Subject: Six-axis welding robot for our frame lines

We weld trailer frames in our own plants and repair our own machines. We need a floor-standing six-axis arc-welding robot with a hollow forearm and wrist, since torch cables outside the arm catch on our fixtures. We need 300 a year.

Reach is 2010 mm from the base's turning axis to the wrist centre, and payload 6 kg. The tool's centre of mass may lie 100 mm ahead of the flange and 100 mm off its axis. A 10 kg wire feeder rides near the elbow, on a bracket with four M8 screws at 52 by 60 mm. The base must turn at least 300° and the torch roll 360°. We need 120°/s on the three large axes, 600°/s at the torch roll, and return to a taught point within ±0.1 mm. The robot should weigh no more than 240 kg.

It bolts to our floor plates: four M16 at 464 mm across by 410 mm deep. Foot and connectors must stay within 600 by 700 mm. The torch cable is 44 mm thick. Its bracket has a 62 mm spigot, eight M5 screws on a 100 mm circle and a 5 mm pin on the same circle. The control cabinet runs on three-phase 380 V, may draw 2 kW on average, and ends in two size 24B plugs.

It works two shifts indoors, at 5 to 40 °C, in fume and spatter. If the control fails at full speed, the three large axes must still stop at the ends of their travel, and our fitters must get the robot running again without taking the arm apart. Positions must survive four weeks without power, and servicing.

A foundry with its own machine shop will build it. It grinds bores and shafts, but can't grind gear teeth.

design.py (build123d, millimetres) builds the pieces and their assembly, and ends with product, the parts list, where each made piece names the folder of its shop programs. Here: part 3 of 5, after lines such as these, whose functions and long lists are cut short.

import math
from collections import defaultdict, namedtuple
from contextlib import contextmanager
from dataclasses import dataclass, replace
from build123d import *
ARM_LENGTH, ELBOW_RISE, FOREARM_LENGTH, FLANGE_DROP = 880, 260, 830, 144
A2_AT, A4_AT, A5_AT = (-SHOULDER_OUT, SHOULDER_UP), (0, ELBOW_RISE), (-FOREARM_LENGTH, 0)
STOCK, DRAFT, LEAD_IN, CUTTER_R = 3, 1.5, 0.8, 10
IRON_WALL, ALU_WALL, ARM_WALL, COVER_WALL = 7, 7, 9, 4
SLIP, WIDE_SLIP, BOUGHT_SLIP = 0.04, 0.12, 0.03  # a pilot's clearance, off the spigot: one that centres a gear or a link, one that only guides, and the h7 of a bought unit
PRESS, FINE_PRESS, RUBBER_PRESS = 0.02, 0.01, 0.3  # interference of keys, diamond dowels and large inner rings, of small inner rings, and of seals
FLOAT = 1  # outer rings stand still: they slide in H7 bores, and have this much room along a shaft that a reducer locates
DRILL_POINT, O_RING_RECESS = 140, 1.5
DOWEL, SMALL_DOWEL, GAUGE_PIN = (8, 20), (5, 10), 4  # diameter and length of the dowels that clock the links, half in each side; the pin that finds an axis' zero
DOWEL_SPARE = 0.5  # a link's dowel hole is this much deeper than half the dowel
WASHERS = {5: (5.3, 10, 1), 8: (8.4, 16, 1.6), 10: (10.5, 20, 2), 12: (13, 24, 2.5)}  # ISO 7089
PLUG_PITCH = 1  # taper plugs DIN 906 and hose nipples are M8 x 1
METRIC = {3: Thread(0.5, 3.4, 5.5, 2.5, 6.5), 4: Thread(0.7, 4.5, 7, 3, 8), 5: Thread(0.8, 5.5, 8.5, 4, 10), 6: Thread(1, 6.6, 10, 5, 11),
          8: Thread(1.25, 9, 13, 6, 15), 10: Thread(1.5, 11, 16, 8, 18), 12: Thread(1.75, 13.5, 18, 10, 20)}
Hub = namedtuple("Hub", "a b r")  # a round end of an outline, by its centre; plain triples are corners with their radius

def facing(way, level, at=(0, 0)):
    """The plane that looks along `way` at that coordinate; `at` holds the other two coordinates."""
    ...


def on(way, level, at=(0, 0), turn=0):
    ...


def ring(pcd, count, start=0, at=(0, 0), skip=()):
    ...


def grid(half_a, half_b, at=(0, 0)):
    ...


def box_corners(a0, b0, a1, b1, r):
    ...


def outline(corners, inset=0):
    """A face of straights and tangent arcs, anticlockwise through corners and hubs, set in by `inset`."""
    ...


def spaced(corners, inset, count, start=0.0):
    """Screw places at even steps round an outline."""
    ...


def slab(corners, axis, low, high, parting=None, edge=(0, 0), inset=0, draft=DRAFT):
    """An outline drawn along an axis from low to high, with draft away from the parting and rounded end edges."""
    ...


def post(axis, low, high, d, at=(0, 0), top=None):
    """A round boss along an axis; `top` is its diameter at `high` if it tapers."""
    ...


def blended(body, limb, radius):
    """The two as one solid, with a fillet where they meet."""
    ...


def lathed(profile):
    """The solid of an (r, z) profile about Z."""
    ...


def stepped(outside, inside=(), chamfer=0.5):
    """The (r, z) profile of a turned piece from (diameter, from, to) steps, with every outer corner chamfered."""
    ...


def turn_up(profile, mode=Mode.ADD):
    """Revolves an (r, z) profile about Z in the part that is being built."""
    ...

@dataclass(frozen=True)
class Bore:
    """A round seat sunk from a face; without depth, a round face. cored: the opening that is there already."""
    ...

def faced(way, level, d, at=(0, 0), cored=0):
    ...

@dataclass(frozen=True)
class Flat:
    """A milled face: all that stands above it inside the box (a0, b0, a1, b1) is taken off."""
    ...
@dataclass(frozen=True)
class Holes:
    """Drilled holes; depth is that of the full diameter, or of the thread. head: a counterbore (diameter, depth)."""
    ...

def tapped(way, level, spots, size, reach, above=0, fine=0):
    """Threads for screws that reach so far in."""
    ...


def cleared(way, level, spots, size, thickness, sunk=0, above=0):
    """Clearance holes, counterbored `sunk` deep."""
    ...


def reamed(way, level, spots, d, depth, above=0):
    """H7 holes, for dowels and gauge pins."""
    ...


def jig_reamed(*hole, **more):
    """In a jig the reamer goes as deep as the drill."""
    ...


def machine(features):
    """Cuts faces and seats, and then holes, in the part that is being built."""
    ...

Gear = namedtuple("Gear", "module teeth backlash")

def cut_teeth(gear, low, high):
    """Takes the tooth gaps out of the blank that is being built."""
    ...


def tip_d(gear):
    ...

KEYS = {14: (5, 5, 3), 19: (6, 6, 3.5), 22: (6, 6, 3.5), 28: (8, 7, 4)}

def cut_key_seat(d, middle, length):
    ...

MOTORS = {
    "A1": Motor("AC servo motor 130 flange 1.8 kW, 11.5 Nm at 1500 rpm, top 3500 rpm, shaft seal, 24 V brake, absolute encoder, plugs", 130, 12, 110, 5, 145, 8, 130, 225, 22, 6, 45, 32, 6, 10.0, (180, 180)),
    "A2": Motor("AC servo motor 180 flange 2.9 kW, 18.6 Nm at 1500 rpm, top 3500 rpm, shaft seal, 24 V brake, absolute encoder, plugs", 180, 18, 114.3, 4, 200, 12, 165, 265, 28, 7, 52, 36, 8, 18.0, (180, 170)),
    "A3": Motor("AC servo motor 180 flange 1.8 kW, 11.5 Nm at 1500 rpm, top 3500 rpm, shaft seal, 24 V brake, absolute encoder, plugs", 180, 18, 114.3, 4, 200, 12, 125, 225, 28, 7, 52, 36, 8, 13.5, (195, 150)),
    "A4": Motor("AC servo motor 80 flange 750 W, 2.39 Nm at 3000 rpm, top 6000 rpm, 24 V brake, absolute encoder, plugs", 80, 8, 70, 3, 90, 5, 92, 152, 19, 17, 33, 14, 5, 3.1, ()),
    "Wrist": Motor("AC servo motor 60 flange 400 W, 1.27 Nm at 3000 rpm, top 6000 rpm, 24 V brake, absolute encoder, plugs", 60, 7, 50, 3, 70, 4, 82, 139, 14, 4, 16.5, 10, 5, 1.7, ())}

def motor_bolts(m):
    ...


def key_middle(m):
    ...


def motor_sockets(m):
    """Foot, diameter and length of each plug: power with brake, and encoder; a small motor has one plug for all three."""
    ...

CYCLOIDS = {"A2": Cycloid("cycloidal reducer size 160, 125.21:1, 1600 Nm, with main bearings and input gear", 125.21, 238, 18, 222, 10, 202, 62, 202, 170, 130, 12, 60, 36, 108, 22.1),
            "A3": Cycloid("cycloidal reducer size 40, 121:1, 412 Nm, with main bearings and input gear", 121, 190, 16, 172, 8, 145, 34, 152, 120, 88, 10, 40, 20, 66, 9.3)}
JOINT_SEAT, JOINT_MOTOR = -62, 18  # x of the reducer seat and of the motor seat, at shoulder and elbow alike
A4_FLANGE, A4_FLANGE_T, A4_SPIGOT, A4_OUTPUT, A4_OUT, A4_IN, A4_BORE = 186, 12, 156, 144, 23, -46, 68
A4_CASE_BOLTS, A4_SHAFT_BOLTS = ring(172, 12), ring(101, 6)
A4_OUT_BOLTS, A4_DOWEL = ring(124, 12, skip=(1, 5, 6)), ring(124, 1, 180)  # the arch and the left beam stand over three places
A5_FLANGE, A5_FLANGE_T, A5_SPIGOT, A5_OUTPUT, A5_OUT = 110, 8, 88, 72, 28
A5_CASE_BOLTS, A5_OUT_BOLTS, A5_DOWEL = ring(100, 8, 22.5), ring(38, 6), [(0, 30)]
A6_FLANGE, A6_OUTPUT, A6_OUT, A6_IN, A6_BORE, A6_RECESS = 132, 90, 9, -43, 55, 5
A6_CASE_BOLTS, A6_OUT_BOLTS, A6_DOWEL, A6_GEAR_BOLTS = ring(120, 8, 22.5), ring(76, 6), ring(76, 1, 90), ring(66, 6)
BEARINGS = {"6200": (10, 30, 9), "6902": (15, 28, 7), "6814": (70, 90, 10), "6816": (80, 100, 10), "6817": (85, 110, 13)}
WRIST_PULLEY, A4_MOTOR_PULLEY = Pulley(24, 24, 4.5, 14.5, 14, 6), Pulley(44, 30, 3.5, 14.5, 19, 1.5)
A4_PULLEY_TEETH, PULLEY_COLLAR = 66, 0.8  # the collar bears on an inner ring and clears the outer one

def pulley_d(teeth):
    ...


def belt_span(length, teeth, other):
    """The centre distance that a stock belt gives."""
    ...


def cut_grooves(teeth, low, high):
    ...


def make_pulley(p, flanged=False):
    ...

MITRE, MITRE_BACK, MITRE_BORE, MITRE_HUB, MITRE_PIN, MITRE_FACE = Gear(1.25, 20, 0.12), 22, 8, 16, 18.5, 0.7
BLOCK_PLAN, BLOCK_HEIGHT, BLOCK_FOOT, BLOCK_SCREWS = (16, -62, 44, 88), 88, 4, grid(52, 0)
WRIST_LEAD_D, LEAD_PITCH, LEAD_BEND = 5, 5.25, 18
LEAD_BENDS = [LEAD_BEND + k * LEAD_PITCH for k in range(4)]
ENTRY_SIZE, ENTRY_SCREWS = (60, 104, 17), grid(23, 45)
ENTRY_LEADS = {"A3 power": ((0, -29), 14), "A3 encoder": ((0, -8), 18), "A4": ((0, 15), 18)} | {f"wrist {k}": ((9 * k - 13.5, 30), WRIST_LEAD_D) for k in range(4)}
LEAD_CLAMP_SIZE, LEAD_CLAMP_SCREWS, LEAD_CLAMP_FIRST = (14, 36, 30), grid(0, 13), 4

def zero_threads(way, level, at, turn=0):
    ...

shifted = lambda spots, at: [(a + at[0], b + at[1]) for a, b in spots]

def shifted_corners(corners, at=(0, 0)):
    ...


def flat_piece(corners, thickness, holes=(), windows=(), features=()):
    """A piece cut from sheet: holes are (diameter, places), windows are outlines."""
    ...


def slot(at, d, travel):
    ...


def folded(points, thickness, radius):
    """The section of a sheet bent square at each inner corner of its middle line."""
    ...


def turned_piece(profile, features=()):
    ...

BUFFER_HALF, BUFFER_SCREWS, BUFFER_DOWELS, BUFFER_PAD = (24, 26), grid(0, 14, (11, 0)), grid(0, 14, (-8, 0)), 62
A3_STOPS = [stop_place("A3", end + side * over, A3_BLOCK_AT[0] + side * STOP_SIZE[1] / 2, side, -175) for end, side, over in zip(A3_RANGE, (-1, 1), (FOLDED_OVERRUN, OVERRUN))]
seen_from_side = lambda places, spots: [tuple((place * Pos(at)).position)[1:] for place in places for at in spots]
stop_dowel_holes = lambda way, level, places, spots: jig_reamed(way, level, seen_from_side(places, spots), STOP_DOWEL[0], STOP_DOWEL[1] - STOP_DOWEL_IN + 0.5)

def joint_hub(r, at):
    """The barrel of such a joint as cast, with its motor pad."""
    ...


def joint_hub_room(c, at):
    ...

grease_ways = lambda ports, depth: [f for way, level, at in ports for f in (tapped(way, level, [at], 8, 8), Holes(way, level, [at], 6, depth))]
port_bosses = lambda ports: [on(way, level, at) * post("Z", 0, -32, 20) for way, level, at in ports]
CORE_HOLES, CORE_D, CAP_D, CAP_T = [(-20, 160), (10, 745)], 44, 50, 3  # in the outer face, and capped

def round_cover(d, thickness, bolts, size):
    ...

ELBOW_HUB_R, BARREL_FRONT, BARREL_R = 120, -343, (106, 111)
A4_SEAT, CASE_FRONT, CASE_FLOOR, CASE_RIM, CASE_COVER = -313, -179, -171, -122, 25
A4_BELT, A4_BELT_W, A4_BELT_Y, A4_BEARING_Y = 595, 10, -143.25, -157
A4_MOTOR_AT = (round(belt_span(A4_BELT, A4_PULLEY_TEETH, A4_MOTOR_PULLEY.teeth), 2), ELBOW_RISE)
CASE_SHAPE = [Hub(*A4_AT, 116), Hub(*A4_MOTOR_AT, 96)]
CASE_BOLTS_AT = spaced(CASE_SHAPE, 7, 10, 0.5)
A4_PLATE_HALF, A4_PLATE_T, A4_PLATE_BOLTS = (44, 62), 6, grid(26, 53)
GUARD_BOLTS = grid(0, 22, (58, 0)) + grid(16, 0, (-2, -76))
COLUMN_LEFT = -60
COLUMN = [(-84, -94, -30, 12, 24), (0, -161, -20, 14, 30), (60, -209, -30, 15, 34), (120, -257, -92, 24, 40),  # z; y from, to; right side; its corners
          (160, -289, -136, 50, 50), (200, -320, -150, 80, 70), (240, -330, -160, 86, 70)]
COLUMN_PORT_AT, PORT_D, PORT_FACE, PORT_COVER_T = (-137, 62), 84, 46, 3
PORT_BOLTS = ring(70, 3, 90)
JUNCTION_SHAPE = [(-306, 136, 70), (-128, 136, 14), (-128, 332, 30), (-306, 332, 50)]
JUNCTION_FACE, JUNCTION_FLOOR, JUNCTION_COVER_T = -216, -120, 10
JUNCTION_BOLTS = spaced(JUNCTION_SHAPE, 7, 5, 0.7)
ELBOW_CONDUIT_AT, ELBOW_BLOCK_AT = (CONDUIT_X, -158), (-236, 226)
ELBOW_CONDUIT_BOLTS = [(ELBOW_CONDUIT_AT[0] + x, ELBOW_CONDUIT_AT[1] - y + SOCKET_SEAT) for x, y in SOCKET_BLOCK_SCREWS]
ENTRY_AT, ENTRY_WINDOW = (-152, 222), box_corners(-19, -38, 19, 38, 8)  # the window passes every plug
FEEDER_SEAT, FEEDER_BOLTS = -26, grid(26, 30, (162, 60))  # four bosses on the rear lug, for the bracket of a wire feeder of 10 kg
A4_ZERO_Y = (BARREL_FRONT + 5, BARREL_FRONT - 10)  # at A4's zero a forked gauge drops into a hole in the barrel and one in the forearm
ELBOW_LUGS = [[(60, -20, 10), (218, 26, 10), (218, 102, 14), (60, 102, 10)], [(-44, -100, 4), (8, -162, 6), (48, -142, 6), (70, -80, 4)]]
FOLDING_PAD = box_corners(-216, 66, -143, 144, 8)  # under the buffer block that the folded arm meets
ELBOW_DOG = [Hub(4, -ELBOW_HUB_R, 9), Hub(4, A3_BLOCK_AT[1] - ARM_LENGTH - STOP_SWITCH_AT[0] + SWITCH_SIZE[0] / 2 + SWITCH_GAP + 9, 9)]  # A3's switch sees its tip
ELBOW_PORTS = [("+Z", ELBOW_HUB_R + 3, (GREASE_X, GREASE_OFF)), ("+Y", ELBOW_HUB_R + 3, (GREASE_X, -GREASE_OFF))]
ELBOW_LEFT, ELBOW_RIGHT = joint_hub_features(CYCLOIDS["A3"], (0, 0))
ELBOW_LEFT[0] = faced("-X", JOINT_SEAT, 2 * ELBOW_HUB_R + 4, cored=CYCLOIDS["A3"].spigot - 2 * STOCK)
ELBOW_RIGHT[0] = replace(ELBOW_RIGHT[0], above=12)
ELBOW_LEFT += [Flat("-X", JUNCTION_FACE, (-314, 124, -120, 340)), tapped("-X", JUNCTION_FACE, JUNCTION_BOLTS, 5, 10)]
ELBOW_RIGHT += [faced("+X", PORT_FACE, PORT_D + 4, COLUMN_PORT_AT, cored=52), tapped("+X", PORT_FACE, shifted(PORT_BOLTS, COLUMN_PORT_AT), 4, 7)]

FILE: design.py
ELBOW_RIGHT += [Flat("+X", FEEDER_SEAT, (124, 14, 204, 106)), tapped("+X", FEEDER_SEAT, FEEDER_BOLTS, 8, 16)]
ELBOW_FRONT = [faced("-Y", BARREL_FRONT, 230, A4_AT, cored=150), Bore("-Y", BARREL_FRONT, 190, 9, A4_AT, 150, True),
               Bore("-Y", BARREL_FRONT + 9, A4_FLANGE + 1, A4_SEAT - BARREL_FRONT - 9, A4_AT, 150), Bore("-Y", A4_SEAT, A4_SPIGOT, 27, A4_AT, 150, True),
               tapped("-Y", A4_SEAT, shifted(A4_CASE_BOLTS, A4_AT), 6, 13)]
ELBOW_BACK = [Flat("+Y", CASE_RIM, (-119, ELBOW_RISE - 119, A4_MOTOR_AT[0] + 100, ELBOW_RISE + 119)), tapped("+Y", CASE_RIM, CASE_BOLTS_AT, 4, 10),
              Bore("+Y", A4_BEARING_Y, 110, 13 + FLOAT, A4_AT, 98, True), Bore("+Y", A4_BEARING_Y - 13 - FLOAT, 104, 12 - FLOAT, A4_AT, 98),
              Flat("+Y", CASE_FLOOR, (A4_MOTOR_AT[0] - 50, ELBOW_RISE - 65, A4_MOTOR_AT[0] + 50, ELBOW_RISE + 65)),
              tapped("+Y", CASE_FLOOR, shifted(A4_PLATE_BOLTS, A4_MOTOR_AT), 6, 8.5)]
ELBOW_STOP_THREADS = [tapped("-X", JOINT_SEAT, seen_from_side([stop], BUFFER_SCREWS), 10, reach) for stop, reach in zip(A3_STOPS, (18, 31))]
ELBOW_STOP_DOWELS = stop_dowel_holes("-X", JOINT_SEAT, A3_STOPS, BUFFER_DOWELS)
COLUMN_VENTS = Holes("-X", COLUMN_LEFT, shifted([(-8, -16), (14, 12)], COLUMN_PORT_AT), 8, ALU_WALL + 0.5)  # they also take screws that hold it on the mill
CASE_VENTS = Holes("-Y", CASE_FRONT, grid(0, 76, (118, ELBOW_RISE)), 8, CASE_FLOOR - CASE_FRONT + 2.5)
GUARD_THREADS = tapped("-Y", CASE_FRONT, shifted(GUARD_BOLTS, A4_MOTOR_AT), 5, 10.5)

ELBOW_DRILLED = [tapped("-X", JUNCTION_FLOOR, shifted(BLOCK_SCREWS, ELBOW_BLOCK_AT), 4, 8),
                 tapped("-Z", JUNCTION_SHAPE[0][1], ELBOW_CONDUIT_BOLTS, 6, 12),
                 *grease_ways(ELBOW_PORTS, 64), tapped("+Y", JUNCTION_SHAPE[1][0], shifted(ENTRY_SCREWS, ENTRY_AT), 4, 8),
                 jig_reamed("+Z", ELBOW_RISE + BARREL_R[0], [(0, A4_ZERO_Y[0])], GAUGE_PIN, 5, above=2)]


def column(inset=0, rows=slice(None)):
    return Solid.make_loft([(Plane.XY.offset(z) * outline([(COLUMN_LEFT, y0, 13), (x, y0, r), (x, y1, r), (COLUMN_LEFT, y1, 13)], inset)).outer_wire()
                            for z, y0, y1, x, r in COLUMN[rows]])


def elbow_hub_room():
    """The dry hollow round the A3 reducer's housing, and that of the column, which it opens into"""
    outer, inner, end = ELBOW_HUB_R - ALU_WALL, CYCLOIDS["A3"].carrier / 2 + 5 + ALU_WALL, JOINT_MOTOR - 12
    with BuildPart() as room:
        add(column(ALU_WALL, slice(1, 5)).cut(post("X", -99, 99, 2 * outer - 12), post("Y", -400, 0, 2 * BARREL_R[1], A4_AT),
                                              slab(FOLDING_PAD, "X", -99, -30), slab(box_corners(CASE_RIM - 9, ELBOW_RISE - 129, 0, 200, 4), "X", -99, 99)))
        add(on("+X", 0) * lathed([(inner, -28), (inner + 8, -37), (96, -37), (98, JOINT_SEAT + 10), (outer, JOINT_SEAT + 10), (outer, end), (inner, end)]))
        add([Rot(angle, 0, 0) * slab(box_corners(60, -13, 116, 13, 2), "X", -12, JOINT_MOTOR) for angle in (45, 135, 225, 315)], mode=Mode.SUBTRACT)  # the motor's threads
        add([on(way, level, at) * Solid.make_box(30, 20, 70, Plane((-10 if way == "+Z" else -20, -10, -70))) for way, level, at in ELBOW_PORTS], mode=Mode.SUBTRACT)
    return room.part


def junction_room():
    """It reaches down to the barrel, but for a rib that the plug block stands on"""
    y, z = ELBOW_BLOCK_AT
    with BuildPart() as room:
        add(slab(JUNCTION_SHAPE, "X", JUNCTION_FACE - 9, COLUMN_LEFT - 2, inset=ALU_WALL))
        add([post("Y", -400, 0, 2 * BARREL_R[1], A4_AT), post("Y", CASE_FRONT, 0, 232, A4_AT), slab(box_corners(-320, z - 8, y + 62, z + 8, 7), "X", JUNCTION_FLOOR, 0)], mode=Mode.SUBTRACT)
    return room.part


def elbow_casting():
    front, rear = STOCK - BARREL_FRONT, 60
    with BuildPart() as barrel:
        with BuildSketch(Plane.XZ):
            with BuildLine():
                ThreePointArc((BARREL_R[0], front), (BARREL_R[1], 230), (BARREL_R[0] - 14, rear))
                Polyline((BARREL_R[0] - 14, rear), (0, rear), (0, front), (BARREL_R[0], front))
            make_face()
        revolve(axis=Axis.Z)
    port = post("X", 0, PORT_FACE + STOCK, PORT_D + 3, COLUMN_PORT_AT, top=PORT_D)
    with BuildPart() as elbow:
        add(blended(blended(column(), on("-Y", 0, A4_AT) * barrel.part, 12), port, 14))
        add(slab(box_corners(-130, ELBOW_RISE - 122, 130, 400, 2), "Y", CASE_RIM - 2, 0), mode=Mode.SUBTRACT)
        add(joint_hub(ELBOW_HUB_R, (0, 0)))
        add(slab(CASE_SHAPE, "Y", CASE_FRONT, CASE_RIM + STOCK, parting=CASE_RIM + STOCK, edge=(8, 0), draft=4))
        add(slab(JUNCTION_SHAPE, "X", JUNCTION_FACE - STOCK, -40))
        add([slab(ELBOW_LUGS[0], "X", JOINT_SEAT, -32), slab(ELBOW_LUGS[1], "X", -22, JOINT_MOTOR - 4, edge=(3, 3)), slab(ELBOW_DOG, "X", JOINT_SEAT + 4, -16)])
        add(slab(FOLDING_PAD, "X", JOINT_SEAT, -30))
        add([post("X", -33, FEEDER_SEAT + STOCK, 18, at, top=17) for at in FEEDER_BOLTS])
        add([post("X", JOINT_SEAT + 1, JOINT_MOTOR - 3, 38, (-67, -95)), *port_bosses(ELBOW_PORTS)])
        # The hollows
        add(elbow_hub_room(), mode=Mode.SUBTRACT)
        add(post("X", -10, PORT_FACE + 9, 54, COLUMN_PORT_AT), mode=Mode.SUBTRACT)
        add(joint_hub_room(CYCLOIDS["A3"], (0, 0)), mode=Mode.SUBTRACT)
        add(slab(CASE_SHAPE, "Y", CASE_FLOOR + 2, CASE_RIM + 9, inset=13, edge=(3, 0)), mode=Mode.SUBTRACT)
        add(post("Y", CASE_FLOOR, A4_BEARING_Y, 126, A4_AT))
        add(on("-Y", 0, A4_AT) * lathed([(0, 100), (49, 100), (49, 180), (96, 184), (103, 192), (104, 240), (102, 286), (75, 293), (75, 316), (90, 316), (90, 360), (0, 360)]), mode=Mode.SUBTRACT)
        add(slab(shifted_corners(box_corners(-46, -43, 46, 43, 6), A4_MOTOR_AT), "Y", CASE_FRONT - 0.5, CASE_FLOOR + 4), mode=Mode.SUBTRACT)
        add([junction_room(), slab(shifted_corners(ENTRY_WINDOW, ENTRY_AT), "Y", JUNCTION_SHAPE[1][0] - ALU_WALL - 1, JUNCTION_SHAPE[1][0] + 1)], mode=Mode.SUBTRACT)
        add([post("X", JUNCTION_FACE + 22, JUNCTION_FACE - STOCK, 13, at) for at in JUNCTION_BOLTS])
        add(slab([Hub(*at, 8) for at in ELBOW_CONDUIT_BOLTS], "Z", JUNCTION_SHAPE[0][1] + 1, JUNCTION_SHAPE[0][1] + 20))
        add(post("Z", JUNCTION_SHAPE[0][1] - 1, JUNCTION_SHAPE[0][1] + ALU_WALL + 1, 36, ELBOW_CONDUIT_AT), mode=Mode.SUBTRACT)
    return elbow.part


def make_elbow():
    with BuildPart() as elbow:
        add(elbow_casting())
        machine([*ELBOW_LEFT, *ELBOW_RIGHT, *ELBOW_FRONT, *ELBOW_BACK, *ELBOW_DRILLED, *ELBOW_STOP_THREADS, ELBOW_STOP_DOWELS, COLUMN_VENTS, CASE_VENTS, GUARD_THREADS])
    return elbow.part


def make_port_cover():
    return round_cover(PORT_D, PORT_COVER_T, PORT_BOLTS, 4)


def tray(shape, bolts, depth, size, scallop=0, pads=()):
    """A cast cover, rim down on z = 0, with a boss at each screw; `scallop` is the radius of the notches that the heads lie in, and `pads` are bosses for threads."""
    rim, bosses, notches, boss = outline(shape).outer_wire(), [], [], max(1.4 * size + 0.4, scallop + 3.4)
    for at in bolts:
        root = Vector(at) + (rim.closest_points(at)[0] - Vector(at)).normalized() * 16
        bosses.append(slab([Hub(*at, boss), Hub(root.X, root.Y, boss + 4.6)], "Z", -2, depth, parting=depth, draft=1.3))
        if scallop:
            notches.append(slab([Hub(*at, scallop), Hub(root.X, root.Y, scallop + 4.6)], "Z", depth - COVER_WALL, depth + 1, parting=depth + 1))
    with BuildPart() as cover:
        add(slab(shape, "Z", -2, depth, parting=depth - COVER_WALL, edge=(0, 3), inset=-0.3, draft=1.1))
        add([slab(shape, "Z", -2, depth - COVER_WALL, parting=-2, inset=COVER_WALL, edge=(0, 2)).cut(*bosses), *notches], mode=Mode.SUBTRACT)
        for at in pads:
            add(post("Z", depth - 1, depth - 15, 10, at, top=9))
    return cover.part


def tray_features(shape, bolts, depth, size):
    span = outline(shape).bounding_box()
    return [Flat("-Z", 0, (span.min.X - 5, span.min.Y - 5, span.max.X + 5, span.max.Y + 5)), cleared("-Z", 0, bolts, size, depth)]


def flipped(shape):
    """An outline as it is seen from the other side."""
    return [type(c)(-c[0], *c[1:]) if isinstance(c, Hub) else (-c[0], *c[1:]) for c in reversed(shape)]


def finished_tray(cover, features=(), scallop=0, pads=()):
    with BuildPart() as piece:
        add(tray(*cover, scallop, pads))
        machine([*tray_features(*cover), *features])
    return piece.part


BELT_COVER = (flipped(CASE_SHAPE), [(-x, z) for x, z in CASE_BOLTS_AT], CASE_COVER, 4)
# The guide ring is a cup on the belt cover's back, and the wrist motors' leads leave it by a clamp
GUIDE_D, GUIDE_BORE, GUIDE_DEPTH, GUIDE_HEIGHT = 190, 165, 24, LEAD_CLAMP_SIZE[2]
GUIDE_BOLTS, LEAD_CLAMP_AT = ring((GUIDE_D + GUIDE_BORE) / 2, 4, 45), ((GUIDE_D + LEAD_CLAMP_SIZE[0]) / 2 + 0.5, ENTRY_AT[1] + ENTRY_LEADS["wrist 0"][0][1] - ELBOW_RISE)
BELT_COVER_BORE = [Bore("-Z", CASE_COVER - COVER_WALL, 90, COVER_WALL + 0.5, A4_AT)]
BELT_COVER_THREADS = tapped("+Z", CASE_COVER, shifted(GUIDE_BOLTS + shifted(LEAD_CLAMP_SCREWS, LEAD_CLAMP_AT), A4_AT), 4, 10)
JUNCTION_COVER = (flipped([(y, max(z, JUNCTION_SHAPE[0][1] + 1.5), r) for y, z, r in JUNCTION_SHAPE]), [(-y, z) for y, z in JUNCTION_BOLTS], JUNCTION_COVER_T, 5)


def make_belt_cover():
    return finished_tray(BELT_COVER, [*BELT_COVER_BORE, BELT_COVER_THREADS], pads=BELT_COVER_THREADS.spots)


def make_junction_cover():
    return finished_tray(JUNCTION_COVER)


# A4 drive, drawn along its own z, which points to the rear
A4_INPUT_Y = A4_SEAT - A4_IN
SHAFT_SHOULDER, SHAFT_END = A4_BEARING_Y - 13 - A4_INPUT_Y, -139 - A4_INPUT_Y
A4_PULLEY_BOLTS, A4_PULLEY_W, A4_PULLEY_WEB, A4_PULLEY_TEETH_AT = ring(76.5, 6), 24, 18.3, (6.5, 21)
A4_SHAFT_PROFILE = stepped([(80 - SLIP, -3, 0), (112, 0, 6), (90, 6, SHAFT_SHOULDER), (85 + PRESS, SHAFT_SHOULDER, SHAFT_SHOULDER + 13), (85 - WIDE_SLIP, SHAFT_SHOULDER + 13, SHAFT_END)],
                           [(A4_BORE, -3, SHAFT_END)])
A4_SHAFT_HOLES = [cleared("-Z", 0, A4_SHAFT_BOLTS, 4, 6), tapped("+Z", SHAFT_END, A4_PULLEY_BOLTS, 4, 10)]
A4_PULLEY_PROFILE = stepped([(92, 0, A4_PULLEY_TEETH_AT[0]), (pulley_d(A4_PULLEY_TEETH), *A4_PULLEY_TEETH_AT), (92, A4_PULLEY_TEETH_AT[1], A4_PULLEY_W)], [(85, 0, A4_PULLEY_WEB), (A4_BORE, A4_PULLEY_WEB, A4_PULLEY_W)], 0.4)
A4_PULLEY_HOLES = [cleared("+Z", A4_PULLEY_W, A4_PULLEY_BOLTS, 4, A4_PULLEY_W - A4_PULLEY_WEB)]
ROOT_SEAT = A4_SEAT - A4_OUT
# Liner, torch tube and lead hub all turn with the forearm, so that the wrist motors' leads lie still in the gap between the first two.
# They turn sideways in the hub's window, are clamped on its flat, and coil like a clock spring in the guide ring, which bears the hub's end.
# The coil is 920 long, and gives 430 degrees between hub and wall for A4's 300. The window passes the plugs while the torch tube is out
LINER_D, LINER_BORE, LINER_END, TORCH_BORE, TORCH_TUBE_D = 66, 63, CASE_RIM + CASE_COVER + LEAD_CLAMP_FIRST - LEAD_BEND, 50, 52
HUB_D, HUB_COLLAR, HUB_BODY, JOURNAL_D, HUB_END, PEG_AT = 76, 14, 47, 60, 57, (-8, 42)  # along z from the liner's end
HUB_FLOOR, HUB_FLAT, HUB_CLAMP_T, HUB_CLAMP_AT, HUB_CLAMP_SCREWS = 29.5, 34, 3, (-2, sum(LEAD_BENDS) / 4), grid(0, 16)
PEG_D, PEG_LENGTH = 5, 6  # two set screws stand as pegs in the liner and the torch tube
peg_hole = lambda d, z, wall: Holes("-Y", -d / 2, [(0, z)], PEG_D + 0.1, wall + 0.5)
LINER_PROFILE = stepped([(80, -3, 0), (LINER_D, 0, LINER_END - ROOT_SEAT)], [(LINER_BORE, -3, LINER_END - ROOT_SEAT)], 0.4)
LINER_PEG = peg_hole(LINER_D, LINER_END - ROOT_SEAT + PEG_AT[0], (LINER_D - LINER_BORE) / 2)
HUB_PROFILE = stepped([(HUB_D, -HUB_COLLAR, HUB_BODY), (JOURNAL_D, HUB_BODY, HUB_END)], [(LINER_D + 0.1, -HUB_COLLAR, 0), (TORCH_TUBE_D + 0.1, 0, HUB_END)], 0.8)
HUB_WINDOW = Flat("+Y", 3, (-HUB_D / 2 - 7, -7, 14, LEAD_BENDS[-1] + 3.5), HUB_D / 2 - 2, 6)
HUB_SEAT = [Flat("-X", -HUB_FLAT, (-25, 1, 12, HUB_BODY + 7), HUB_D / 2 - HUB_FLAT + 1, 6),
            Flat("-X", -HUB_FLOOR, (-32, LEAD_BENDS[0] - 3, 12, LEAD_BENDS[-1] + 3), HUB_FLAT - HUB_FLOOR + 1, 6)]
HUB_THREADS = [tapped("-X", -HUB_FLAT, shifted(HUB_CLAMP_SCREWS, HUB_CLAMP_AT), 4, 9), tapped("-Y", -HUB_D / 2, [(0, z) for z in PEG_AT], PEG_D, 12)]
HUB_CLAMP = dict(corners=box_corners(-5, -21, 5, 21, 2), thickness=HUB_CLAMP_T, holes=[(METRIC[4].clear, HUB_CLAMP_SCREWS)])
GUIDE_Z = [z + LEAD_CLAMP_FIRST - LEAD_BEND + 1 for z in (HUB_BODY, HUB_END)]  # from the cover's back
GUIDE_PROFILE = stepped([(GUIDE_D, 0, GUIDE_HEIGHT), (98, GUIDE_HEIGHT, GUIDE_Z[0] + 6), (72, GUIDE_Z[0] + 6, GUIDE_Z[1] + 6)],
                        [(GUIDE_BORE, 0, GUIDE_DEPTH), (86, GUIDE_DEPTH, GUIDE_Z[0]), (JOURNAL_D + 0.3, *GUIDE_Z), (TORCH_BORE, GUIDE_Z[1], GUIDE_Z[1] + 6)], 1.5)
GUIDE_EXIT = Flat("-Z", GUIDE_DEPTH, (GUIDE_BORE / 2 - 12, LEAD_CLAMP_AT[1] - LEAD_BEND - 2, GUIDE_D / 2 + 7, LEAD_CLAMP_AT[1] + 3), GUIDE_DEPTH + 1, 6)
GUIDE_HOLES = cleared("-Z", 0, GUIDE_BOLTS, 4, GUIDE_HEIGHT)


def make_a4_shaft():
    return turned_piece(A4_SHAFT_PROFILE, A4_SHAFT_HOLES)


def make_a4_pulley():
    with BuildPart() as pulley:
        turn_up(A4_PULLEY_PROFILE)
        cut_grooves(A4_PULLEY_TEETH, *A4_PULLEY_TEETH_AT)
        machine(A4_PULLEY_HOLES)
    return pulley.part


def make_a4_liner():
    return turned_piece(LINER_PROFILE, [LINER_PEG])


def make_lead_hub():
    return turned_piece(HUB_PROFILE, [HUB_WINDOW, *HUB_SEAT, *HUB_THREADS])


def make_hub_clamp():
    return flat_piece(**HUB_CLAMP)


def make_guide_ring():
    return turned_piece(GUIDE_PROFILE, [GUIDE_EXIT, GUIDE_HOLES])


def motor_plate(m, half, thickness, bolts, size):
    """A motor's plate, with slots that tension the belt."""
    return dict(corners=box_corners(-half[0], -half[1], *half, 6 + 6 * (m.flange > 60)), thickness=thickness, holes=[(m.pilot + 0.3, [(0, 0)])],
                windows=[slot(at, METRIC[size].clear, 5) for at in bolts], features=[tapped("+Z", thickness, motor_bolts(m), m.bolt, thickness)])


A4_PLATE = motor_plate(MOTORS["A4"], A4_PLATE_HALF, A4_PLATE_T, A4_PLATE_BOLTS, 6)


def make_a4_motor_plate():
    return flat_piece(**A4_PLATE)


# Guard of the A4 motor, about the motor's axis, with its two tabs on y = 0
GUARD_T, GUARD_SIDE, GUARD_UNDER, GUARD_TOP, GUARD_IN, GUARD_LENGTH, GUARD_TAB = 2, 44, -64, 44, -48, 148, (68, 40)
GUARD_GAP, GUARD_HOLE, GUARD_FOOT = 6, (0, -32, 34), (-28, 24, -84)


def make_motor_guard():
    middle = GUARD_T / 2
    with BuildPart() as guard:
        extrude(facing("-Y", -GUARD_GAP) * folded([(GUARD_IN, GUARD_UNDER), (GUARD_SIDE, GUARD_UNDER), (GUARD_SIDE, GUARD_TOP)], GUARD_T, GUARD_T), GUARD_LENGTH - GUARD_GAP, dir=(0, -1, 0))
        extrude(folded([(GUARD_SIDE, -GUARD_GAP - 1), (GUARD_SIDE, -middle), (GUARD_TAB[0], -middle)], GUARD_T, GUARD_T), GUARD_TAB[1], both=True)
        extrude(facing("+X", GUARD_FOOT[0]) * folded([(-GUARD_GAP - 1, GUARD_UNDER), (-middle, GUARD_UNDER), (-middle, GUARD_FOOT[2])], GUARD_T, GUARD_T), GUARD_FOOT[1] - GUARD_FOOT[0], dir=(1, 0, 0))
        add([post("Y", 0, -GUARD_T, METRIC[5].clear, at) for at in GUARD_BOLTS], mode=Mode.SUBTRACT)
        add(post("Z", GUARD_UNDER - 2, GUARD_UNDER + 2, GUARD_HOLE[2], GUARD_HOLE[:2]), mode=Mode.SUBTRACT)
    return guard.part


# ================================================================ Forearm (origin on A4, above A3)
ROOT_R, ROOT_BACK, ROOT_FRONT = 102, -345, -368
FORK_OUT, LEFT_BEAM, LEFT_TINE, RIGHT_TINE, PIVOT_BOSS = 103, -62, -82, 91, -72
ARCH = [(-346, 104, 10), (-545, 114, 700)]
LEFT_SHAPE = [(-346, -36, 10), *ARCH, Hub(*A5_AT, 76), (-640, -42, 400), (-520, -24, 300)]
RIGHT_SHAPE = [(-346, -18, 10), *ARCH, (-893, 55, 10), (-893, -30, 20), (-842, -74, 60), (-700, -35, 250), (-450, -36, 300)]
ROOF_FRONT, ROOF_UNDER = -558, 28
ROOF_SHAPE = [(ROOF_FRONT, ROOF_UNDER, 4), (-348, ROOF_UNDER, 4), (-348, 102, 8), (-490, 109, 200), (ROOF_FRONT, 106, 4)]
MOTOR_ROOM = box_corners(ROOF_FRONT + 10, ROOF_UNDER + 6, ROOT_FRONT, 99, 6)
POCKET_FLOOR = 6
LEFT_POCKET = [(-392, -14, 8), (-392, 21, 8), (-556, 21, 12), (-556, 98, 10), (-764, 72, 10), (-764, -51, 10), (-640, -28, 400), (-520, -11, 300)]
RIGHT_POCKET = [(-450, -22, 8), (-450, 21, 8), (-574, 21, 12), (-574, 95, 10), (-776, 61, 10), (-776, -42, 10), (-700, -22, 250)]
WRIST_MOTOR_Z, WRIST_BELTS, WRIST_BELT_W = 66, {"A5": 935, "A6": 775}, 10
WRIST_SPAN = {axis: belt_span(length, WRIST_PULLEY.teeth, WRIST_PULLEY.teeth) for axis, length in WRIST_BELTS.items()}
WRIST_MOTOR_AT = {axis: (math.sqrt(span ** 2 - WRIST_MOTOR_Z ** 2) - FOREARM_LENGTH, WRIST_MOTOR_Z) for axis, span in WRIST_SPAN.items()}
WRIST_PLATE_HALF, WRIST_PLATE_T, WRIST_PLATE_BOLTS = (58, 29), 5, grid(47, 17)
HAND_WINDOW, LEAD_SLOT = box_corners(-446, 40, -388, 92, 10), (22, 52)  # to the A5 motor's plug, under the right cover; from the arch down to the liner
A5_ZERO_AT = (36, 36)  # at A5's zero a gauge pin passes the right tine into the wrist's cheek
LID_AT, LID_HALF, LID_T, LID_BOLTS = (0, 67), (60, 35), 2, grid(53, 24)
LEFT_BOLTS, SCALLOP = spaced(LEFT_SHAPE, 6.5, 13, 0.1), 4.4
RIGHT_BOLTS = [(-356, 97), (-464, 103), (-582, 100), (-676, 85), (-762, 70), *((-886, z) for z in (33, 6, -21)), (-769, -47), (-684, -29), (-590, -29), (-471, -29), (-356, -12)]
LEFT_COVER = (flipped(LEFT_SHAPE), [(-y, z) for y, z in LEFT_BOLTS], 35, 4)
RIGHT_COVER = (RIGHT_SHAPE, RIGHT_BOLTS, 32, 4)
A5_SEAT = -FORK_OUT + A5_FLANGE_T
FORK_BOX = (-909, -84, -342, 122)
A5_SEATS = [Bore("+X", FORK_OUT, 90, FORK_OUT - RIGHT_TINE + 0.5, A5_AT, 84, True), Bore("-X", A5_SEAT, A5_SPIGOT, 24, A5_AT, 82, True)]  # no shoulder on the right: the bearing floats
FOREARM_LEFT = [Flat("-X", -FORK_OUT, FORK_BOX), Bore("-X", -FORK_OUT, A5_FLANGE + 2, A5_FLANGE_T, A5_AT, 82),
                tapped("-X", A5_SEAT, shifted(A5_CASE_BOLTS, A5_AT), 4, 8), tapped("-X", -FORK_OUT, LEFT_BOLTS, 4, 13.5),
                tapped("-X", -FORK_OUT, shifted(WRIST_PLATE_BOLTS, WRIST_MOTOR_AT["A5"]), 5, 13.5)]
FOREARM_RIGHT = [Flat("+X", FORK_OUT, FORK_BOX), reamed("+X", FORK_OUT, shifted([A5_ZERO_AT], A5_AT), GAUGE_PIN, FORK_OUT - RIGHT_TINE + 0.5),
                 tapped("+X", FORK_OUT, RIGHT_BOLTS, 4, 13.5), tapped("+X", FORK_OUT, shifted(WRIST_PLATE_BOLTS, WRIST_MOTOR_AT["A6"]), 5, 13.5)]
# From the motors' room to each belt's, across from a motor's window; they also take screws that hold it on the mill
ARCH_VENTS = [Holes(way, side * FORK_OUT, spots, 8, FORK_OUT - RIGHT_TINE + 1.5, above=STOCK + 1)
              for way, side, spots in (("-X", -1, grid(0, 18, WRIST_MOTOR_AT["A6"])), ("+X", 1, [(-456, WRIST_MOTOR_Z)]))]
SEAL_TRACK, SPIGOT_D, SPIGOT_END, ROOT_LIP, ROOT_CORE = 170, 160, ROOT_SEAT + 3, 5, TORCH_TUBE_D - 2 * STOCK
ROOT_HOLES = cleared("+Y", ROOT_SEAT, A4_OUT_BOLTS, 8, ROOT_SEAT - ROOT_FRONT)
TUBE_SEAT = Bore("+Y", ROOT_FRONT + ROOT_LIP, TORCH_TUBE_D + 0.1, ROOT_LIP + 0.5, cored=ROOT_CORE, fit=True)
FOREARM_BACK = [faced("+Y", SPIGOT_END, SPIGOT_D + 12, cored=ROOT_CORE), Bore("+Y", SPIGOT_END, A4_OUTPUT, 3, cored=ROOT_CORE, fit=True),
                Bore("+Y", ROOT_SEAT, 80.1, 3.1, cored=ROOT_CORE), Bore("+Y", ROOT_SEAT - 3.1, LINER_BORE, ROOT_SEAT - 3.1 - ROOT_FRONT - ROOT_LIP, cored=ROOT_CORE),
                ROOT_HOLES, reamed("+Y", ROOT_SEAT, A4_DOWEL, DOWEL[0], DOWEL[1] / 2 + DOWEL_SPARE)]
TINE_SCREW = ("-Y", RIGHT_SHAPE[3][0], [(98, 42)])
FOREARM_DRILLED = [tapped("-Y", ROOF_FRONT, shifted(LID_BOLTS, LID_AT), 4, 8), jig_reamed("+Z", ROOT_R, [(0, A4_ZERO_Y[1])], GAUGE_PIN, 5, above=2), tapped(*TINE_SCREW, 4, 6)]
# The A4 seal's lip runs on a hardened sleeve, which is bonded on the spigot and has a lead-in of 15 degrees
SLEEVE_LENGTH = SPIGOT_END - ROOT_BACK
SEAL_SLEEVE_PROFILE = [(SEAL_TRACK / 2 - 0.4, 0), (SEAL_TRACK / 2, 0.4), (SEAL_TRACK / 2, SLEEVE_LENGTH - 2.2), (SEAL_TRACK / 2 - 0.6, SLEEVE_LENGTH),
                       *((SPIGOT_D / 2 + r, z) for r, z in ((0.5, SLEEVE_LENGTH), (0.05, SLEEVE_LENGTH - 0.45), (0.05, 0.45), (0.5, 0)))]
TORCH_TUBE_LENGTH = LINER_END + HUB_END - ROOT_FRONT  # drawn tube, DIN 11850
TORCH_TUBE_PEG = peg_hole(TORCH_TUBE_D, LINER_END + PEG_AT[1] - ROOT_FRONT, (TORCH_TUBE_D - TORCH_BORE) / 2)


def forearm_casting(spigot=SPIGOT_D + 2 * STOCK):
    outer = FORK_OUT + STOCK
    ramp = lambda x, foot, knee, r: (facing("+X", x) * outline([(-520, -140, 2), (ROOT_FRONT - 0.5, -140, 2), (ROOT_FRONT - 0.5, foot, 10), (knee, -20, r), (-520, -8, 2)])).outer_wire()
    wrist_room = lambda wall: slab([(LEFT_TINE - wall, -960, 2), (0, -960, 2), (0, -590, 2), (LEFT_BEAM + 1 - wall, -590, 2), (LEFT_TINE - wall, -655, 60)], "Z", -130, 130)
    with BuildPart() as forearm:
        add(slab(LEFT_SHAPE, "X", -outer, LEFT_BEAM, edge=(0, 8)))
        add(wrist_room(0), mode=Mode.SUBTRACT)
        add(post("X", LEFT_TINE - 1, PIVOT_BOSS, 140, A5_AT))
        add(slab(RIGHT_SHAPE, "X", RIGHT_TINE, outer, edge=(3, 0)))
        add(slab(ROOF_SHAPE, "X", -FORK_OUT + 1, FORK_OUT - 1))
        add([post("Y", ROOT_BACK, ROOT_FRONT, 2 * ROOT_R), post("Y", ROOT_BACK - 1, SPIGOT_END + STOCK, spigot)])
        trumpet = on("-Y", 0) * lathed([(74, -ROOT_FRONT - 1), (ROOT_R - 1.5, -ROOT_FRONT - 1), (ROOT_R - 3, 480), (96, 480)])
        add(trumpet.cut(Solid.make_loft([ramp(-outer, -112, -418, 60), ramp(outer, -70, -374, 20)], ruled=True), slab(box_corners(-500, ROOF_UNDER + 2, -340, 140, 2), "X", -outer, outer)))
        add([slab(LEFT_POCKET, "X", -outer - 1, LEFT_BEAM - POCKET_FLOOR).cut(wrist_room(POCKET_FLOOR + 1)), slab(RIGHT_POCKET, "X", RIGHT_TINE + POCKET_FLOOR, outer + 1)], mode=Mode.SUBTRACT)
        add(slab(MOTOR_ROOM, "X", -RIGHT_TINE + 1, RIGHT_TINE - 1), mode=Mode.SUBTRACT)
        add(slab(shifted_corners(box_corners(-46, -27, 46, 27, 8), LID_AT), "Y", ROOF_FRONT - 1, ROOF_FRONT + 14), mode=Mode.SUBTRACT)
        for side, axis in ((-1, "A5"), (1, "A6")):
            add(slab(shifted_corners(box_corners(-35, -31.5, 35, 31.5, 4), WRIST_MOTOR_AT[axis]), "X", *sorted((side * 80, side * 110))), mode=Mode.SUBTRACT)
        add([slab(HAND_WINDOW, "X", 80, 110), slab(box_corners(-LEAD_SLOT[0], 14, LEAD_SLOT[0], LEAD_SLOT[1], 5), "Y", ROOT_FRONT + ROOT_LIP + 1, ROOT_BACK + 2),
             slab(box_corners(-LEAD_SLOT[0], ROOF_UNDER + 6, LEAD_SLOT[0], LEAD_SLOT[1], 5), "Y", ROOT_FRONT - 1, ROOT_BACK)], mode=Mode.SUBTRACT)
        add([post("Y", -320, ROOT_FRONT - 0.2, ROOT_CORE), post("X", -110, PIVOT_BOSS + 1, 82, A5_AT), post("X", 80, 110, 84, A5_AT)], mode=Mode.SUBTRACT)
    return forearm.part


def make_forearm():
    with BuildPart() as forearm:
        add(forearm_casting(SPIGOT_D))
        machine([*FOREARM_LEFT, *FOREARM_RIGHT, *A5_SEATS, *ARCH_VENTS, *FOREARM_BACK, TUBE_SEAT, *FOREARM_DRILLED])
    return forearm.part


def make_seal_sleeve():
    return turned_piece(SEAL_SLEEVE_PROFILE)


def make_torch_tube():
    with BuildPart() as tube:
        with BuildSketch():
            Circle(TORCH_TUBE_D / 2)
            Circle(TORCH_BORE / 2, mode=Mode.SUBTRACT)
        extrude(amount=TORCH_TUBE_LENGTH)
        machine([TORCH_TUBE_PEG])
    return tube.part


def make_left_cover():
    return finished_tray(LEFT_COVER)


def make_right_cover():
    return finished_tray(RIGHT_COVER, scallop=SCALLOP)


LID = dict(corners=box_corners(-LID_HALF[0], -LID_HALF[1], *LID_HALF, 5), thickness=LID_T, holes=[(METRIC[4].clear, LID_BOLTS)])
WRIST_PLATE = motor_plate(MOTORS["Wrist"], WRIST_PLATE_HALF, WRIST_PLATE_T, WRIST_PLATE_BOLTS, 5)


def make_arch_lid():
    return flat_piece(**LID)


def make_wrist_motor_plate():
    return flat_piece(**WRIST_PLATE)


def make_wrist_pulley():
    return make_pulley(WRIST_PULLEY)


# ================================================================ Wrist (origin where A4, A5 and A6 meet; the flange looks to -z)
RING_FACE, RING_TOP_Z, RING_DOME, PLATE_T = -123, -74, -57, 8
LEFT_CHEEK, RIGHT_CHEEK, BEVEL_BOX = (-70, -52), (68, 89), 36
A6_GEAR, A6_PINION, A6_TEETH = Gear(1, 75, 0.08), Gear(1, 45, 0.07), (72, 80)
PINION_AT = (A6_GEAR.module * (A6_GEAR.teeth + A6_PINION.teeth) / 2, 0)
RING_PLAN = [(-80, -80, 48), (72, -80, 40), (94, -30, 20), (94, 30, 20), (72, 80, 40), (-80, 80, 48)]

RING_BOLTS, SLEEVE_BOLTS, SLEEVE_SEAT = grid(67, 67), ring(61, 6), 52
PINION_BEARINGS, A6_PINION_TEETH = (30, 57), (A6_TEETH[0], A6_TEETH[1] - 1)  # the pinion stays clear of the reducer's face
# The pinion shaft's outer rings, with a shim at each end, are clamped between the housing's shoulder and a retainer. The upper shim and one on the
# cross shaft are chosen to set the mitre pair's mesh, and the lower one makes up the stack
SHIM, RETAINER_T, RETAINER_D, RETAINER_BORE, RETAINER_BOLTS = 0.5, 3, 44, 25, grid(0, 28)
PINION_SHOULDER, RETAINER_SEAT = PINION_BEARINGS[0] - SHIM, PINION_BEARINGS[1] + BEARINGS["6200"][2] + SHIM
A5_FACE, RING_PAD = A5_SEAT + A5_OUT, box_corners(-28, -84, 28, -56, 4)
# An inlet and an outlet for grease, to the mitre pair and to the spur pair with the A6 reducer
WRIST_PORTS = [("+Z", BEVEL_BOX - 1, (52, 0)), ("+Y", 37, (52, -PINION_BEARINGS[0] + 22)), ("+Z", RING_DOME, (0, 39)), ("-X", RING_PLAN[0][0] + 1, (0, RING_FACE + 26))]
WRIST_UNDER = [Flat("-Z", RING_FACE, (-88, -88, 101, 88), above=7), Bore("-Z", RING_FACE, A6_FLANGE, 13, cored=115, fit=True), Bore("-Z", RING_FACE + 13, 121, 26, cored=115),
               Bore("-Z", RING_FACE + 39, 87, 17, cored=52), Bore("-Z", RING_FACE + 56, 66, 6, cored=52, fit=True), Bore("-Z", RING_FACE + 62, 57, 6, cored=52),
               *(Bore("-Z", RING_FACE, 14, -RING_FACE - RETAINER_SEAT, at) for at in shifted(RETAINER_BOLTS, PINION_AT)),
               Bore("-Z", RING_FACE, 51, -RING_FACE - RETAINER_SEAT, PINION_AT), Bore("-Z", -RETAINER_SEAT, 30, RETAINER_SEAT - PINION_SHOULDER, PINION_AT, fit=True),
               Bore("-Z", -PINION_SHOULDER, 27.5, 10, PINION_AT), tapped("-Z", RING_FACE, RING_BOLTS, 6, 12)]
WRIST_LEFT = [Flat("-X", LEFT_CHEEK[0], (-80, -73, 80, 76), above=8), Bore("-X", LEFT_CHEEK[0], A5_OUTPUT, A5_FACE - LEFT_CHEEK[0], fit=True),
              cleared("-X", A5_FACE, A5_OUT_BOLTS, 6, 17), reamed("-X", A5_FACE, A5_DOWEL, SMALL_DOWEL[0], SMALL_DOWEL[1] / 2 + DOWEL_SPARE)]
WRIST_RIGHT = [Flat("+X", RIGHT_CHEEK[1], (-84, -136, 84, 72), above=8), Bore("+X", RIGHT_CHEEK[1], SLEEVE_SEAT, RIGHT_CHEEK[1] - BEVEL_BOX + 4, fit=True),
               tapped("+X", RIGHT_CHEEK[1], SLEEVE_BOLTS, 4, 11), reamed("+X", RIGHT_CHEEK[1], [A5_ZERO_AT], GAUGE_PIN, 8)]
WRIST_SPOT = Bore("+X", LEFT_CHEEK[1] + 3, CAP_D, 11.5)
WRIST_ZERO, CHEEK_SCREW = ("-Y", RING_PAD[0][1] + 0.14, (0, RING_FACE + 11)), ("-Y", -59.7, [(82, -64)])
WRIST_DRILLED = [tapped("-Z", -RETAINER_SEAT, shifted(RETAINER_BOLTS, PINION_AT), 4, 9), *(tapped(way, level, [at], 8, 15, above=2, fine=PLUG_PITCH) for way, level, at in WRIST_PORTS),
                 zero_threads(*WRIST_ZERO), tapped(*CHEEK_SCREW, 4, 6, above=1)]
WRIST_ROOM = [(0, RING_FACE - STOCK), (57.5, RING_FACE - STOCK), (57.5, RING_FACE + 15), (72, RING_FACE + 18), (72, RING_FACE + 35), (26, RING_FACE + 37), (26, RING_DOME), (0, RING_DOME)]


def wrist_outside():
    bottom = RING_FACE - STOCK
    upright = lambda x0, x1: slab(box_corners(x0, -120, x1, 120, 6), "Z", bottom, 80, parting=bottom, draft=1)
    with BuildPart() as wrist:
        add(slab(RING_PLAN, "Z", bottom, RING_TOP_Z, parting=bottom, edge=(0, 3), draft=1))
        add([post("Z", bottom, RING_FACE + 26, 24, at, top=22) for at in RING_BOLTS])
        add([post("Z", RING_TOP_Z - 1, RING_DOME, 132, top=92), slab(RING_PAD, "Z", bottom, RING_DOME - 3, parting=bottom, edge=(0, 2), draft=1)])
        add(slab([(-69, bottom - 4, 2), (69, bottom - 4, 2), Hub(0, 0, 62)], "X", -90, -40) & upright(LEFT_CHEEK[0] - 6, LEFT_CHEEK[1] + 2))
        add(slab([(-61, bottom - 4, 2), (50, bottom - 4, 2), (46, 62, 30), (-57, 62, 6)], "X", 50, 110) & upright(RIGHT_CHEEK[0] - 2, RIGHT_CHEEK[1] + 6))
        add(slab([(-40, -80, 2), (40, -80, 2), Hub(0, 0, 36)], "X", 20, 80) & upright(BEVEL_BOX - 3, 90))
    return wrist.part


def make_wrist_housing():
    with BuildPart() as wrist:
        add(wrist_outside())
        turn_up(WRIST_ROOM, Mode.SUBTRACT)
        machine([*WRIST_UNDER, *WRIST_LEFT, *WRIST_RIGHT, WRIST_SPOT, *WRIST_DRILLED])
    return wrist.part


# A6 drive; the shafts are drawn from the apex of the mitre pair outward
SLEEVE_Z = [x - PINION_AT[0] for x in (RIGHT_CHEEK[1] - 5, RIGHT_CHEEK[1], FORK_OUT, FORK_OUT + 4)]
SLEEVE_PROFILE = stepped([(SLEEVE_SEAT - SLIP, *SLEEVE_Z[:2]), (70 + PRESS, *SLEEVE_Z[1:3]), (76, *SLEEVE_Z[2:])],
                         [(28, SLEEVE_Z[0], SLEEVE_Z[0] + 7), (24, SLEEVE_Z[0] + 7, SLEEVE_Z[3] - 7.1), (28, SLEEVE_Z[3] - 7.1, SLEEVE_Z[3])])
# The pulley's end screw clamps both inner rings through this spacer, which is 0.1 longer than the land between the outer rings
INNER_SPACER_PROFILE = stepped([(18.5, SLEEVE_Z[0] + 7, SLEEVE_Z[3] - 7)], [(15.1, SLEEVE_Z[0] + 7, SLEEVE_Z[3] - 7)], 0.2)
SLEEVE_HOLES = [cleared("+Z", SLEEVE_Z[3], SLEEVE_BOLTS, 4, SLEEVE_Z[3] - SLEEVE_Z[1], sunk=4)]
CROSS_END = SLEEVE_Z[2] + MOTORS["Wrist"].reach
CROSS_SHAFT_PROFILE = stepped([(MITRE_BORE - 0.02, 11, MITRE_BACK), (19, MITRE_BACK, SLEEVE_Z[0] - SHIM), (15 + FINE_PRESS, SLEEVE_Z[0] - SHIM, SLEEVE_Z[3] - 0.3),
                               (14 - 0.02, SLEEVE_Z[3] - 0.3, CROSS_END)], chamfer=0.4)
CROSS_THREAD, CROSS_KEY = tapped("+Z", CROSS_END, [(0, 0)], 5, 11), SLEEVE_Z[2] + key_middle(MOTORS["Wrist"])
MITRE_PIN_HOLE = Holes("+X", MITRE_BORE / 2, [(0, MITRE_PIN)], 2.5, MITRE_BORE + 0.5)
PINION_SHAFT_PROFILE = stepped([(MITRE_BORE - 0.02, 11, MITRE_BACK), (10 + FINE_PRESS, MITRE_BACK, PINION_BEARINGS[1] + 9), (15, PINION_BEARINGS[1] + 9, A6_TEETH[0]),
                                (tip_d(A6_PINION), *A6_PINION_TEETH)], chamfer=0.4)
SPACER_PROFILE = stepped([(30 - SLIP, 0, PINION_BEARINGS[1] - PINION_BEARINGS[0] - 9)], [(24, 0, PINION_BEARINGS[1] - PINION_BEARINGS[0] - 9)], 0.3)
# The inner rings are shut in between the shaft's shoulder and the pinned mitre gear by these two
sleeve_of_pinion = lambda low, high: stepped([(15, low, high)], [(10.1, low, high)], 0.2)
PINION_SPACER_PROFILE, MITRE_COLLAR_PROFILE = sleeve_of_pinion(PINION_BEARINGS[0] + 9, PINION_BEARINGS[1]), sleeve_of_pinion(MITRE_BACK, PINION_BEARINGS[0])
A6_GEAR_PROFILE = stepped([(tip_d(A6_GEAR), *A6_TEETH), (60 - SLIP, A6_TEETH[1], A6_TEETH[1] + 3)], [(A6_BORE, A6_TEETH[0], A6_TEETH[1] + 3)], 0.4)
A6_GEAR_HOLES = [cleared("-Z", A6_TEETH[0], A6_GEAR_BOLTS, 3, A6_TEETH[1] - A6_TEETH[0])]
# Flange plate and tool flange, drawn from the housing's face outward
FLANGE_PLATE_PLAN = [(-79, -79, 12), (79, -79, 12), (89, -45, 40), (89, 45, 40), (79, 79, 12), (-79, 79, 12)]
A6_ZERO_AT = [(0, -60)]  # at A6's zero a gauge pin passes the flange into the plate
FLANGE_PLATE_FEATURES = [Bore("+Z", PLATE_T, 104, 6, cored=A6_OUTPUT + 2, fit=True), cleared("+Z", PLATE_T, A6_CASE_BOLTS, 5, PLATE_T, sunk=5),
                         cleared("+Z", PLATE_T, RING_BOLTS, 6, PLATE_T), reamed("+Z", PLATE_T, A6_ZERO_AT, GAUGE_PIN, 5)]
FLANGE_Z, FLANGE_D, TORCH_LINER = FLANGE_DROP + RING_FACE, 134, 54
# The flange's pilot presses an O-ring on the floor of the reducer's recess, and so shuts the grease in behind the torch liner
FLANGE_O_RING, FLANGE_PILOT_END = 60, A6_OUT - A6_RECESS + O_RING_RECESS
# The tool's face is a hollow wrist's own, round the torch cable: a recess of 62 H7, eight M5 on 100 and a dowel hole of 5 H7, all blind
FLANGE_PROFILE = stepped([(64 - SLIP, FLANGE_PILOT_END, A6_OUT), (FLANGE_D, A6_OUT, FLANGE_Z)],
                         [(TORCH_LINER + 0.06, FLANGE_PILOT_END, FLANGE_Z - 5), (TORCH_BORE, FLANGE_Z - 5, FLANGE_Z - 3), (62, FLANGE_Z - 3, FLANGE_Z)])
FLANGE_HOLES = [cleared("+Z", FLANGE_Z, A6_OUT_BOLTS, 5, FLANGE_Z - A6_OUT, sunk=5), tapped("+Z", FLANGE_Z, ring(100, 8, 22.5), 5, 7), reamed("+Z", FLANGE_Z, [(0, 50)], 5, 8),
                reamed("+Z", FLANGE_Z, A6_DOWEL, SMALL_DOWEL[0], FLANGE_Z - A6_OUT + 0.5), reamed("+Z", FLANGE_Z, A6_ZERO_AT, GAUGE_PIN, FLANGE_Z - A6_OUT + 0.5)]
TORCH_LINER_PROFILE = stepped([(TORCH_LINER, RING_FACE - RING_DOME - 1, FLANGE_Z - 5)], [(TORCH_BORE, RING_FACE - RING_DOME - 1, FLANGE_Z - 5)])


def make_pivot_sleeve():
    return turned_piece(SLEEVE_PROFILE, SLEEVE_HOLES)


def make_cross_shaft():
    with BuildPart() as shaft:
        turn_up(CROSS_SHAFT_PROFILE)
        cut_key_seat(14, CROSS_KEY, MOTORS["Wrist"].key)
        machine([CROSS_THREAD, MITRE_PIN_HOLE])
    return shaft.part


def make_pinion_shaft():
    with BuildPart() as shaft:
        turn_up(PINION_SHAFT_PROFILE)
        cut_teeth(A6_PINION, *A6_PINION_TEETH)
        machine([MITRE_PIN_HOLE])
    return shaft.part


def make_bearing_spacer():
    return turned_piece(SPACER_PROFILE)


def make_pinion_spacer():
    return turned_piece(PINION_SPACER_PROFILE)


def make_mitre_collar():
    return turned_piece(MITRE_COLLAR_PROFILE)


def make_bearing_retainer():
    with BuildPart() as retainer:
        with BuildSketch():
            Circle(RETAINER_D / 2)
            add(outline([Hub(*at, 5) for at in RETAINER_BOLTS]))
            Circle(RETAINER_BORE / 2, mode=Mode.SUBTRACT)
            with Locations(*RETAINER_BOLTS):
                Circle(METRIC[4].clear / 2, mode=Mode.SUBTRACT)
        extrude(amount=RETAINER_T)
    return retainer.part


def make_inner_spacer():
    return turned_piece(INNER_SPACER_PROFILE)


def make_a6_gear():
    with BuildPart() as gear:
        turn_up(A6_GEAR_PROFILE)
        cut_teeth(A6_GEAR, *A6_TEETH)
        machine(A6_GEAR_HOLES)
    return gear.part


FLANGE_PLATE = dict(corners=FLANGE_PLATE_PLAN, thickness=PLATE_T, holes=[(A6_OUTPUT + 2, [(0, 0)])], features=FLANGE_PLATE_FEATURES)


def make_flange_plate():
    return flat_piece(**FLANGE_PLATE)


def make_tool_flange():
    return turned_piece(FLANGE_PROFILE, FLANGE_HOLES)


def make_torch_liner():
    return turned_piece(TORCH_LINER_PROFILE)


# ================================================================ Assembly: every copy's place and body, in the order of fitting
# Every screw takes medium thread locker, and every cover, plate and cast lid and the pivot sleeve a bead of liquid gasket; neither is listed
PLACES, MEMBERS, JOINS, STEPS = defaultdict(list), defaultdict(list), [], [[]]


def rounded(vector):
    return [round(v, 4) + 0.0 for v in vector]


def point(place, *at):
    return rounded((place * Pos(*at or (0, 0, 0))).position)


def heading(place, way=(0, 0, 1)):
    return rounded((place * Pos(*way)).position - place.position)


def put(name, body, *places):
    """Lists copies of a piece on a body, and gives their names."""
    first = len(PLACES[name]) + 1
    PLACES[name] += places
    copies = [f"{name}-{first + k}" for k in range(len(places))]
    MEMBERS[body] += copies
    return copies


def step(copies, place, travel):
    """The copies come in along the place's own z, from `travel` away."""
    STEPS[-1].append({"put": copies, "from": heading(place, (0, 0, math.copysign(1, travel))), "travel": abs(travel)})
    return copies[0]


def fit(name, body, place, travel, join=None, to=None):
    copy = step(put(name, body, place), place, travel)
    if join:
        JOINS.append([copy, to, join])
    return copy


def unit(place, travel, *parts):
    """The parts (name, body, place) of one bought unit go in together."""
    copies = [put(*part)[0] for part in parts]
    step(copies, place, travel)
    return copies


@contextmanager
def bench(group, place, travel):
    """What is fitted inside this block is built aside, and then goes in as one."""
    STEPS.append([])
    yield
    STEPS[0].append({"group": group, "steps": STEPS.pop()})
    step(["@" + group], place, travel)


def screws(size, length, body, frame, way, level, spots, reach=2):
    """Socket cap screws whose heads bear on that level and look along `way`."""
    places = [frame * on(way, level, at) for at in spots]
    step(put(f"Screw M{size}x{length}", body, *places), places[0], length + reach)


def washered(size, length, body, frame, way, level, spots):
    """Screws on hardened washers, where a drive's torque is clamped through cast aluminium."""
    places = [frame * on(way, level, at) for at in spots]
    step(put(f"Washer M{size}", body, *places), places[0], 10)
    screws(size, length, body, frame, way, level + WASHERS[size][2] * int(way[0] + "1"), spots)


def dowels(size, body, face, spots, to, sunk, turn=0):
    """Dowels pressed into a face that looks along its place's z."""
    d, length = size
    for at in spots:
        fit(f"Dowel {d}x{length}", body, face * Pos(*at, -sunk) * Rot(0, 0, turn), length, "press", to)


def diamond_dowel(size, body, face, spots, to, spare=DOWEL_SPARE):
    """It is pressed home while an anvil can back its piece, and turned so that it is free toward the pilot on the face's axis."""
    (x, y), = spots
    dowels(size, body, face, spots, to, size[1] / 2 + spare, math.degrees(math.atan2(y, x)))


def bearing(number, place, travel, inner, outer):
    """inner and outer: the body of that ring, and the copy that it is pressed on or in, if any."""
    rings = unit(place, travel, (f"Bearing {number} inner ring", inner[0], place), (f"Bearing {number} outer ring", outer[0], place))
    JOINS.extend([copy, seat, "press"] for copy, (_, seat) in zip(rings, (inner, outer)) if seat)
    return rings


def motor(axis, body, place, travel, spin=0):
    """A motor with its plugs; `spin` turns the rotor. It gives stator, rotor and the rotor's place."""
    kind, rotor_place = MOTOR_OF[axis], place * Rot(0, 0, spin)
    plugs = [(f"{kind} motor {plug} plug", body, place * foot) for plug, (foot, _, _) in zip(("power", "encoder"), motor_sockets(MOTORS[kind]))]
    stator, rotor, *_ = unit(place, travel, (f"{kind} motor stator", body, place), (f"{kind} motor rotor", f"{axis} rotor", rotor_place),
                             (f"{kind} motor brake", body, place), (f"{kind} motor encoder", body, place), *plugs)
    DRIVEN_BY[axis] = [stator, rotor]
    return stator, rotor, rotor_place


def key(kind, body, place, shaft):
    m = MOTORS[kind]
    copy = put("Key {}x{}x{}".format(*KEYS[m.shaft][:2], m.key), body, place)
    JOINS.append([step(copy, place * on("+X", 0), 8), shaft, "press"])


def motor_screws(axis, length, body, place):
    m = MOTORS[MOTOR_OF[axis]]
    screws(m.bolt, length, body, place, "-Z", -m.flange_t, motor_bolts(m), m.length)
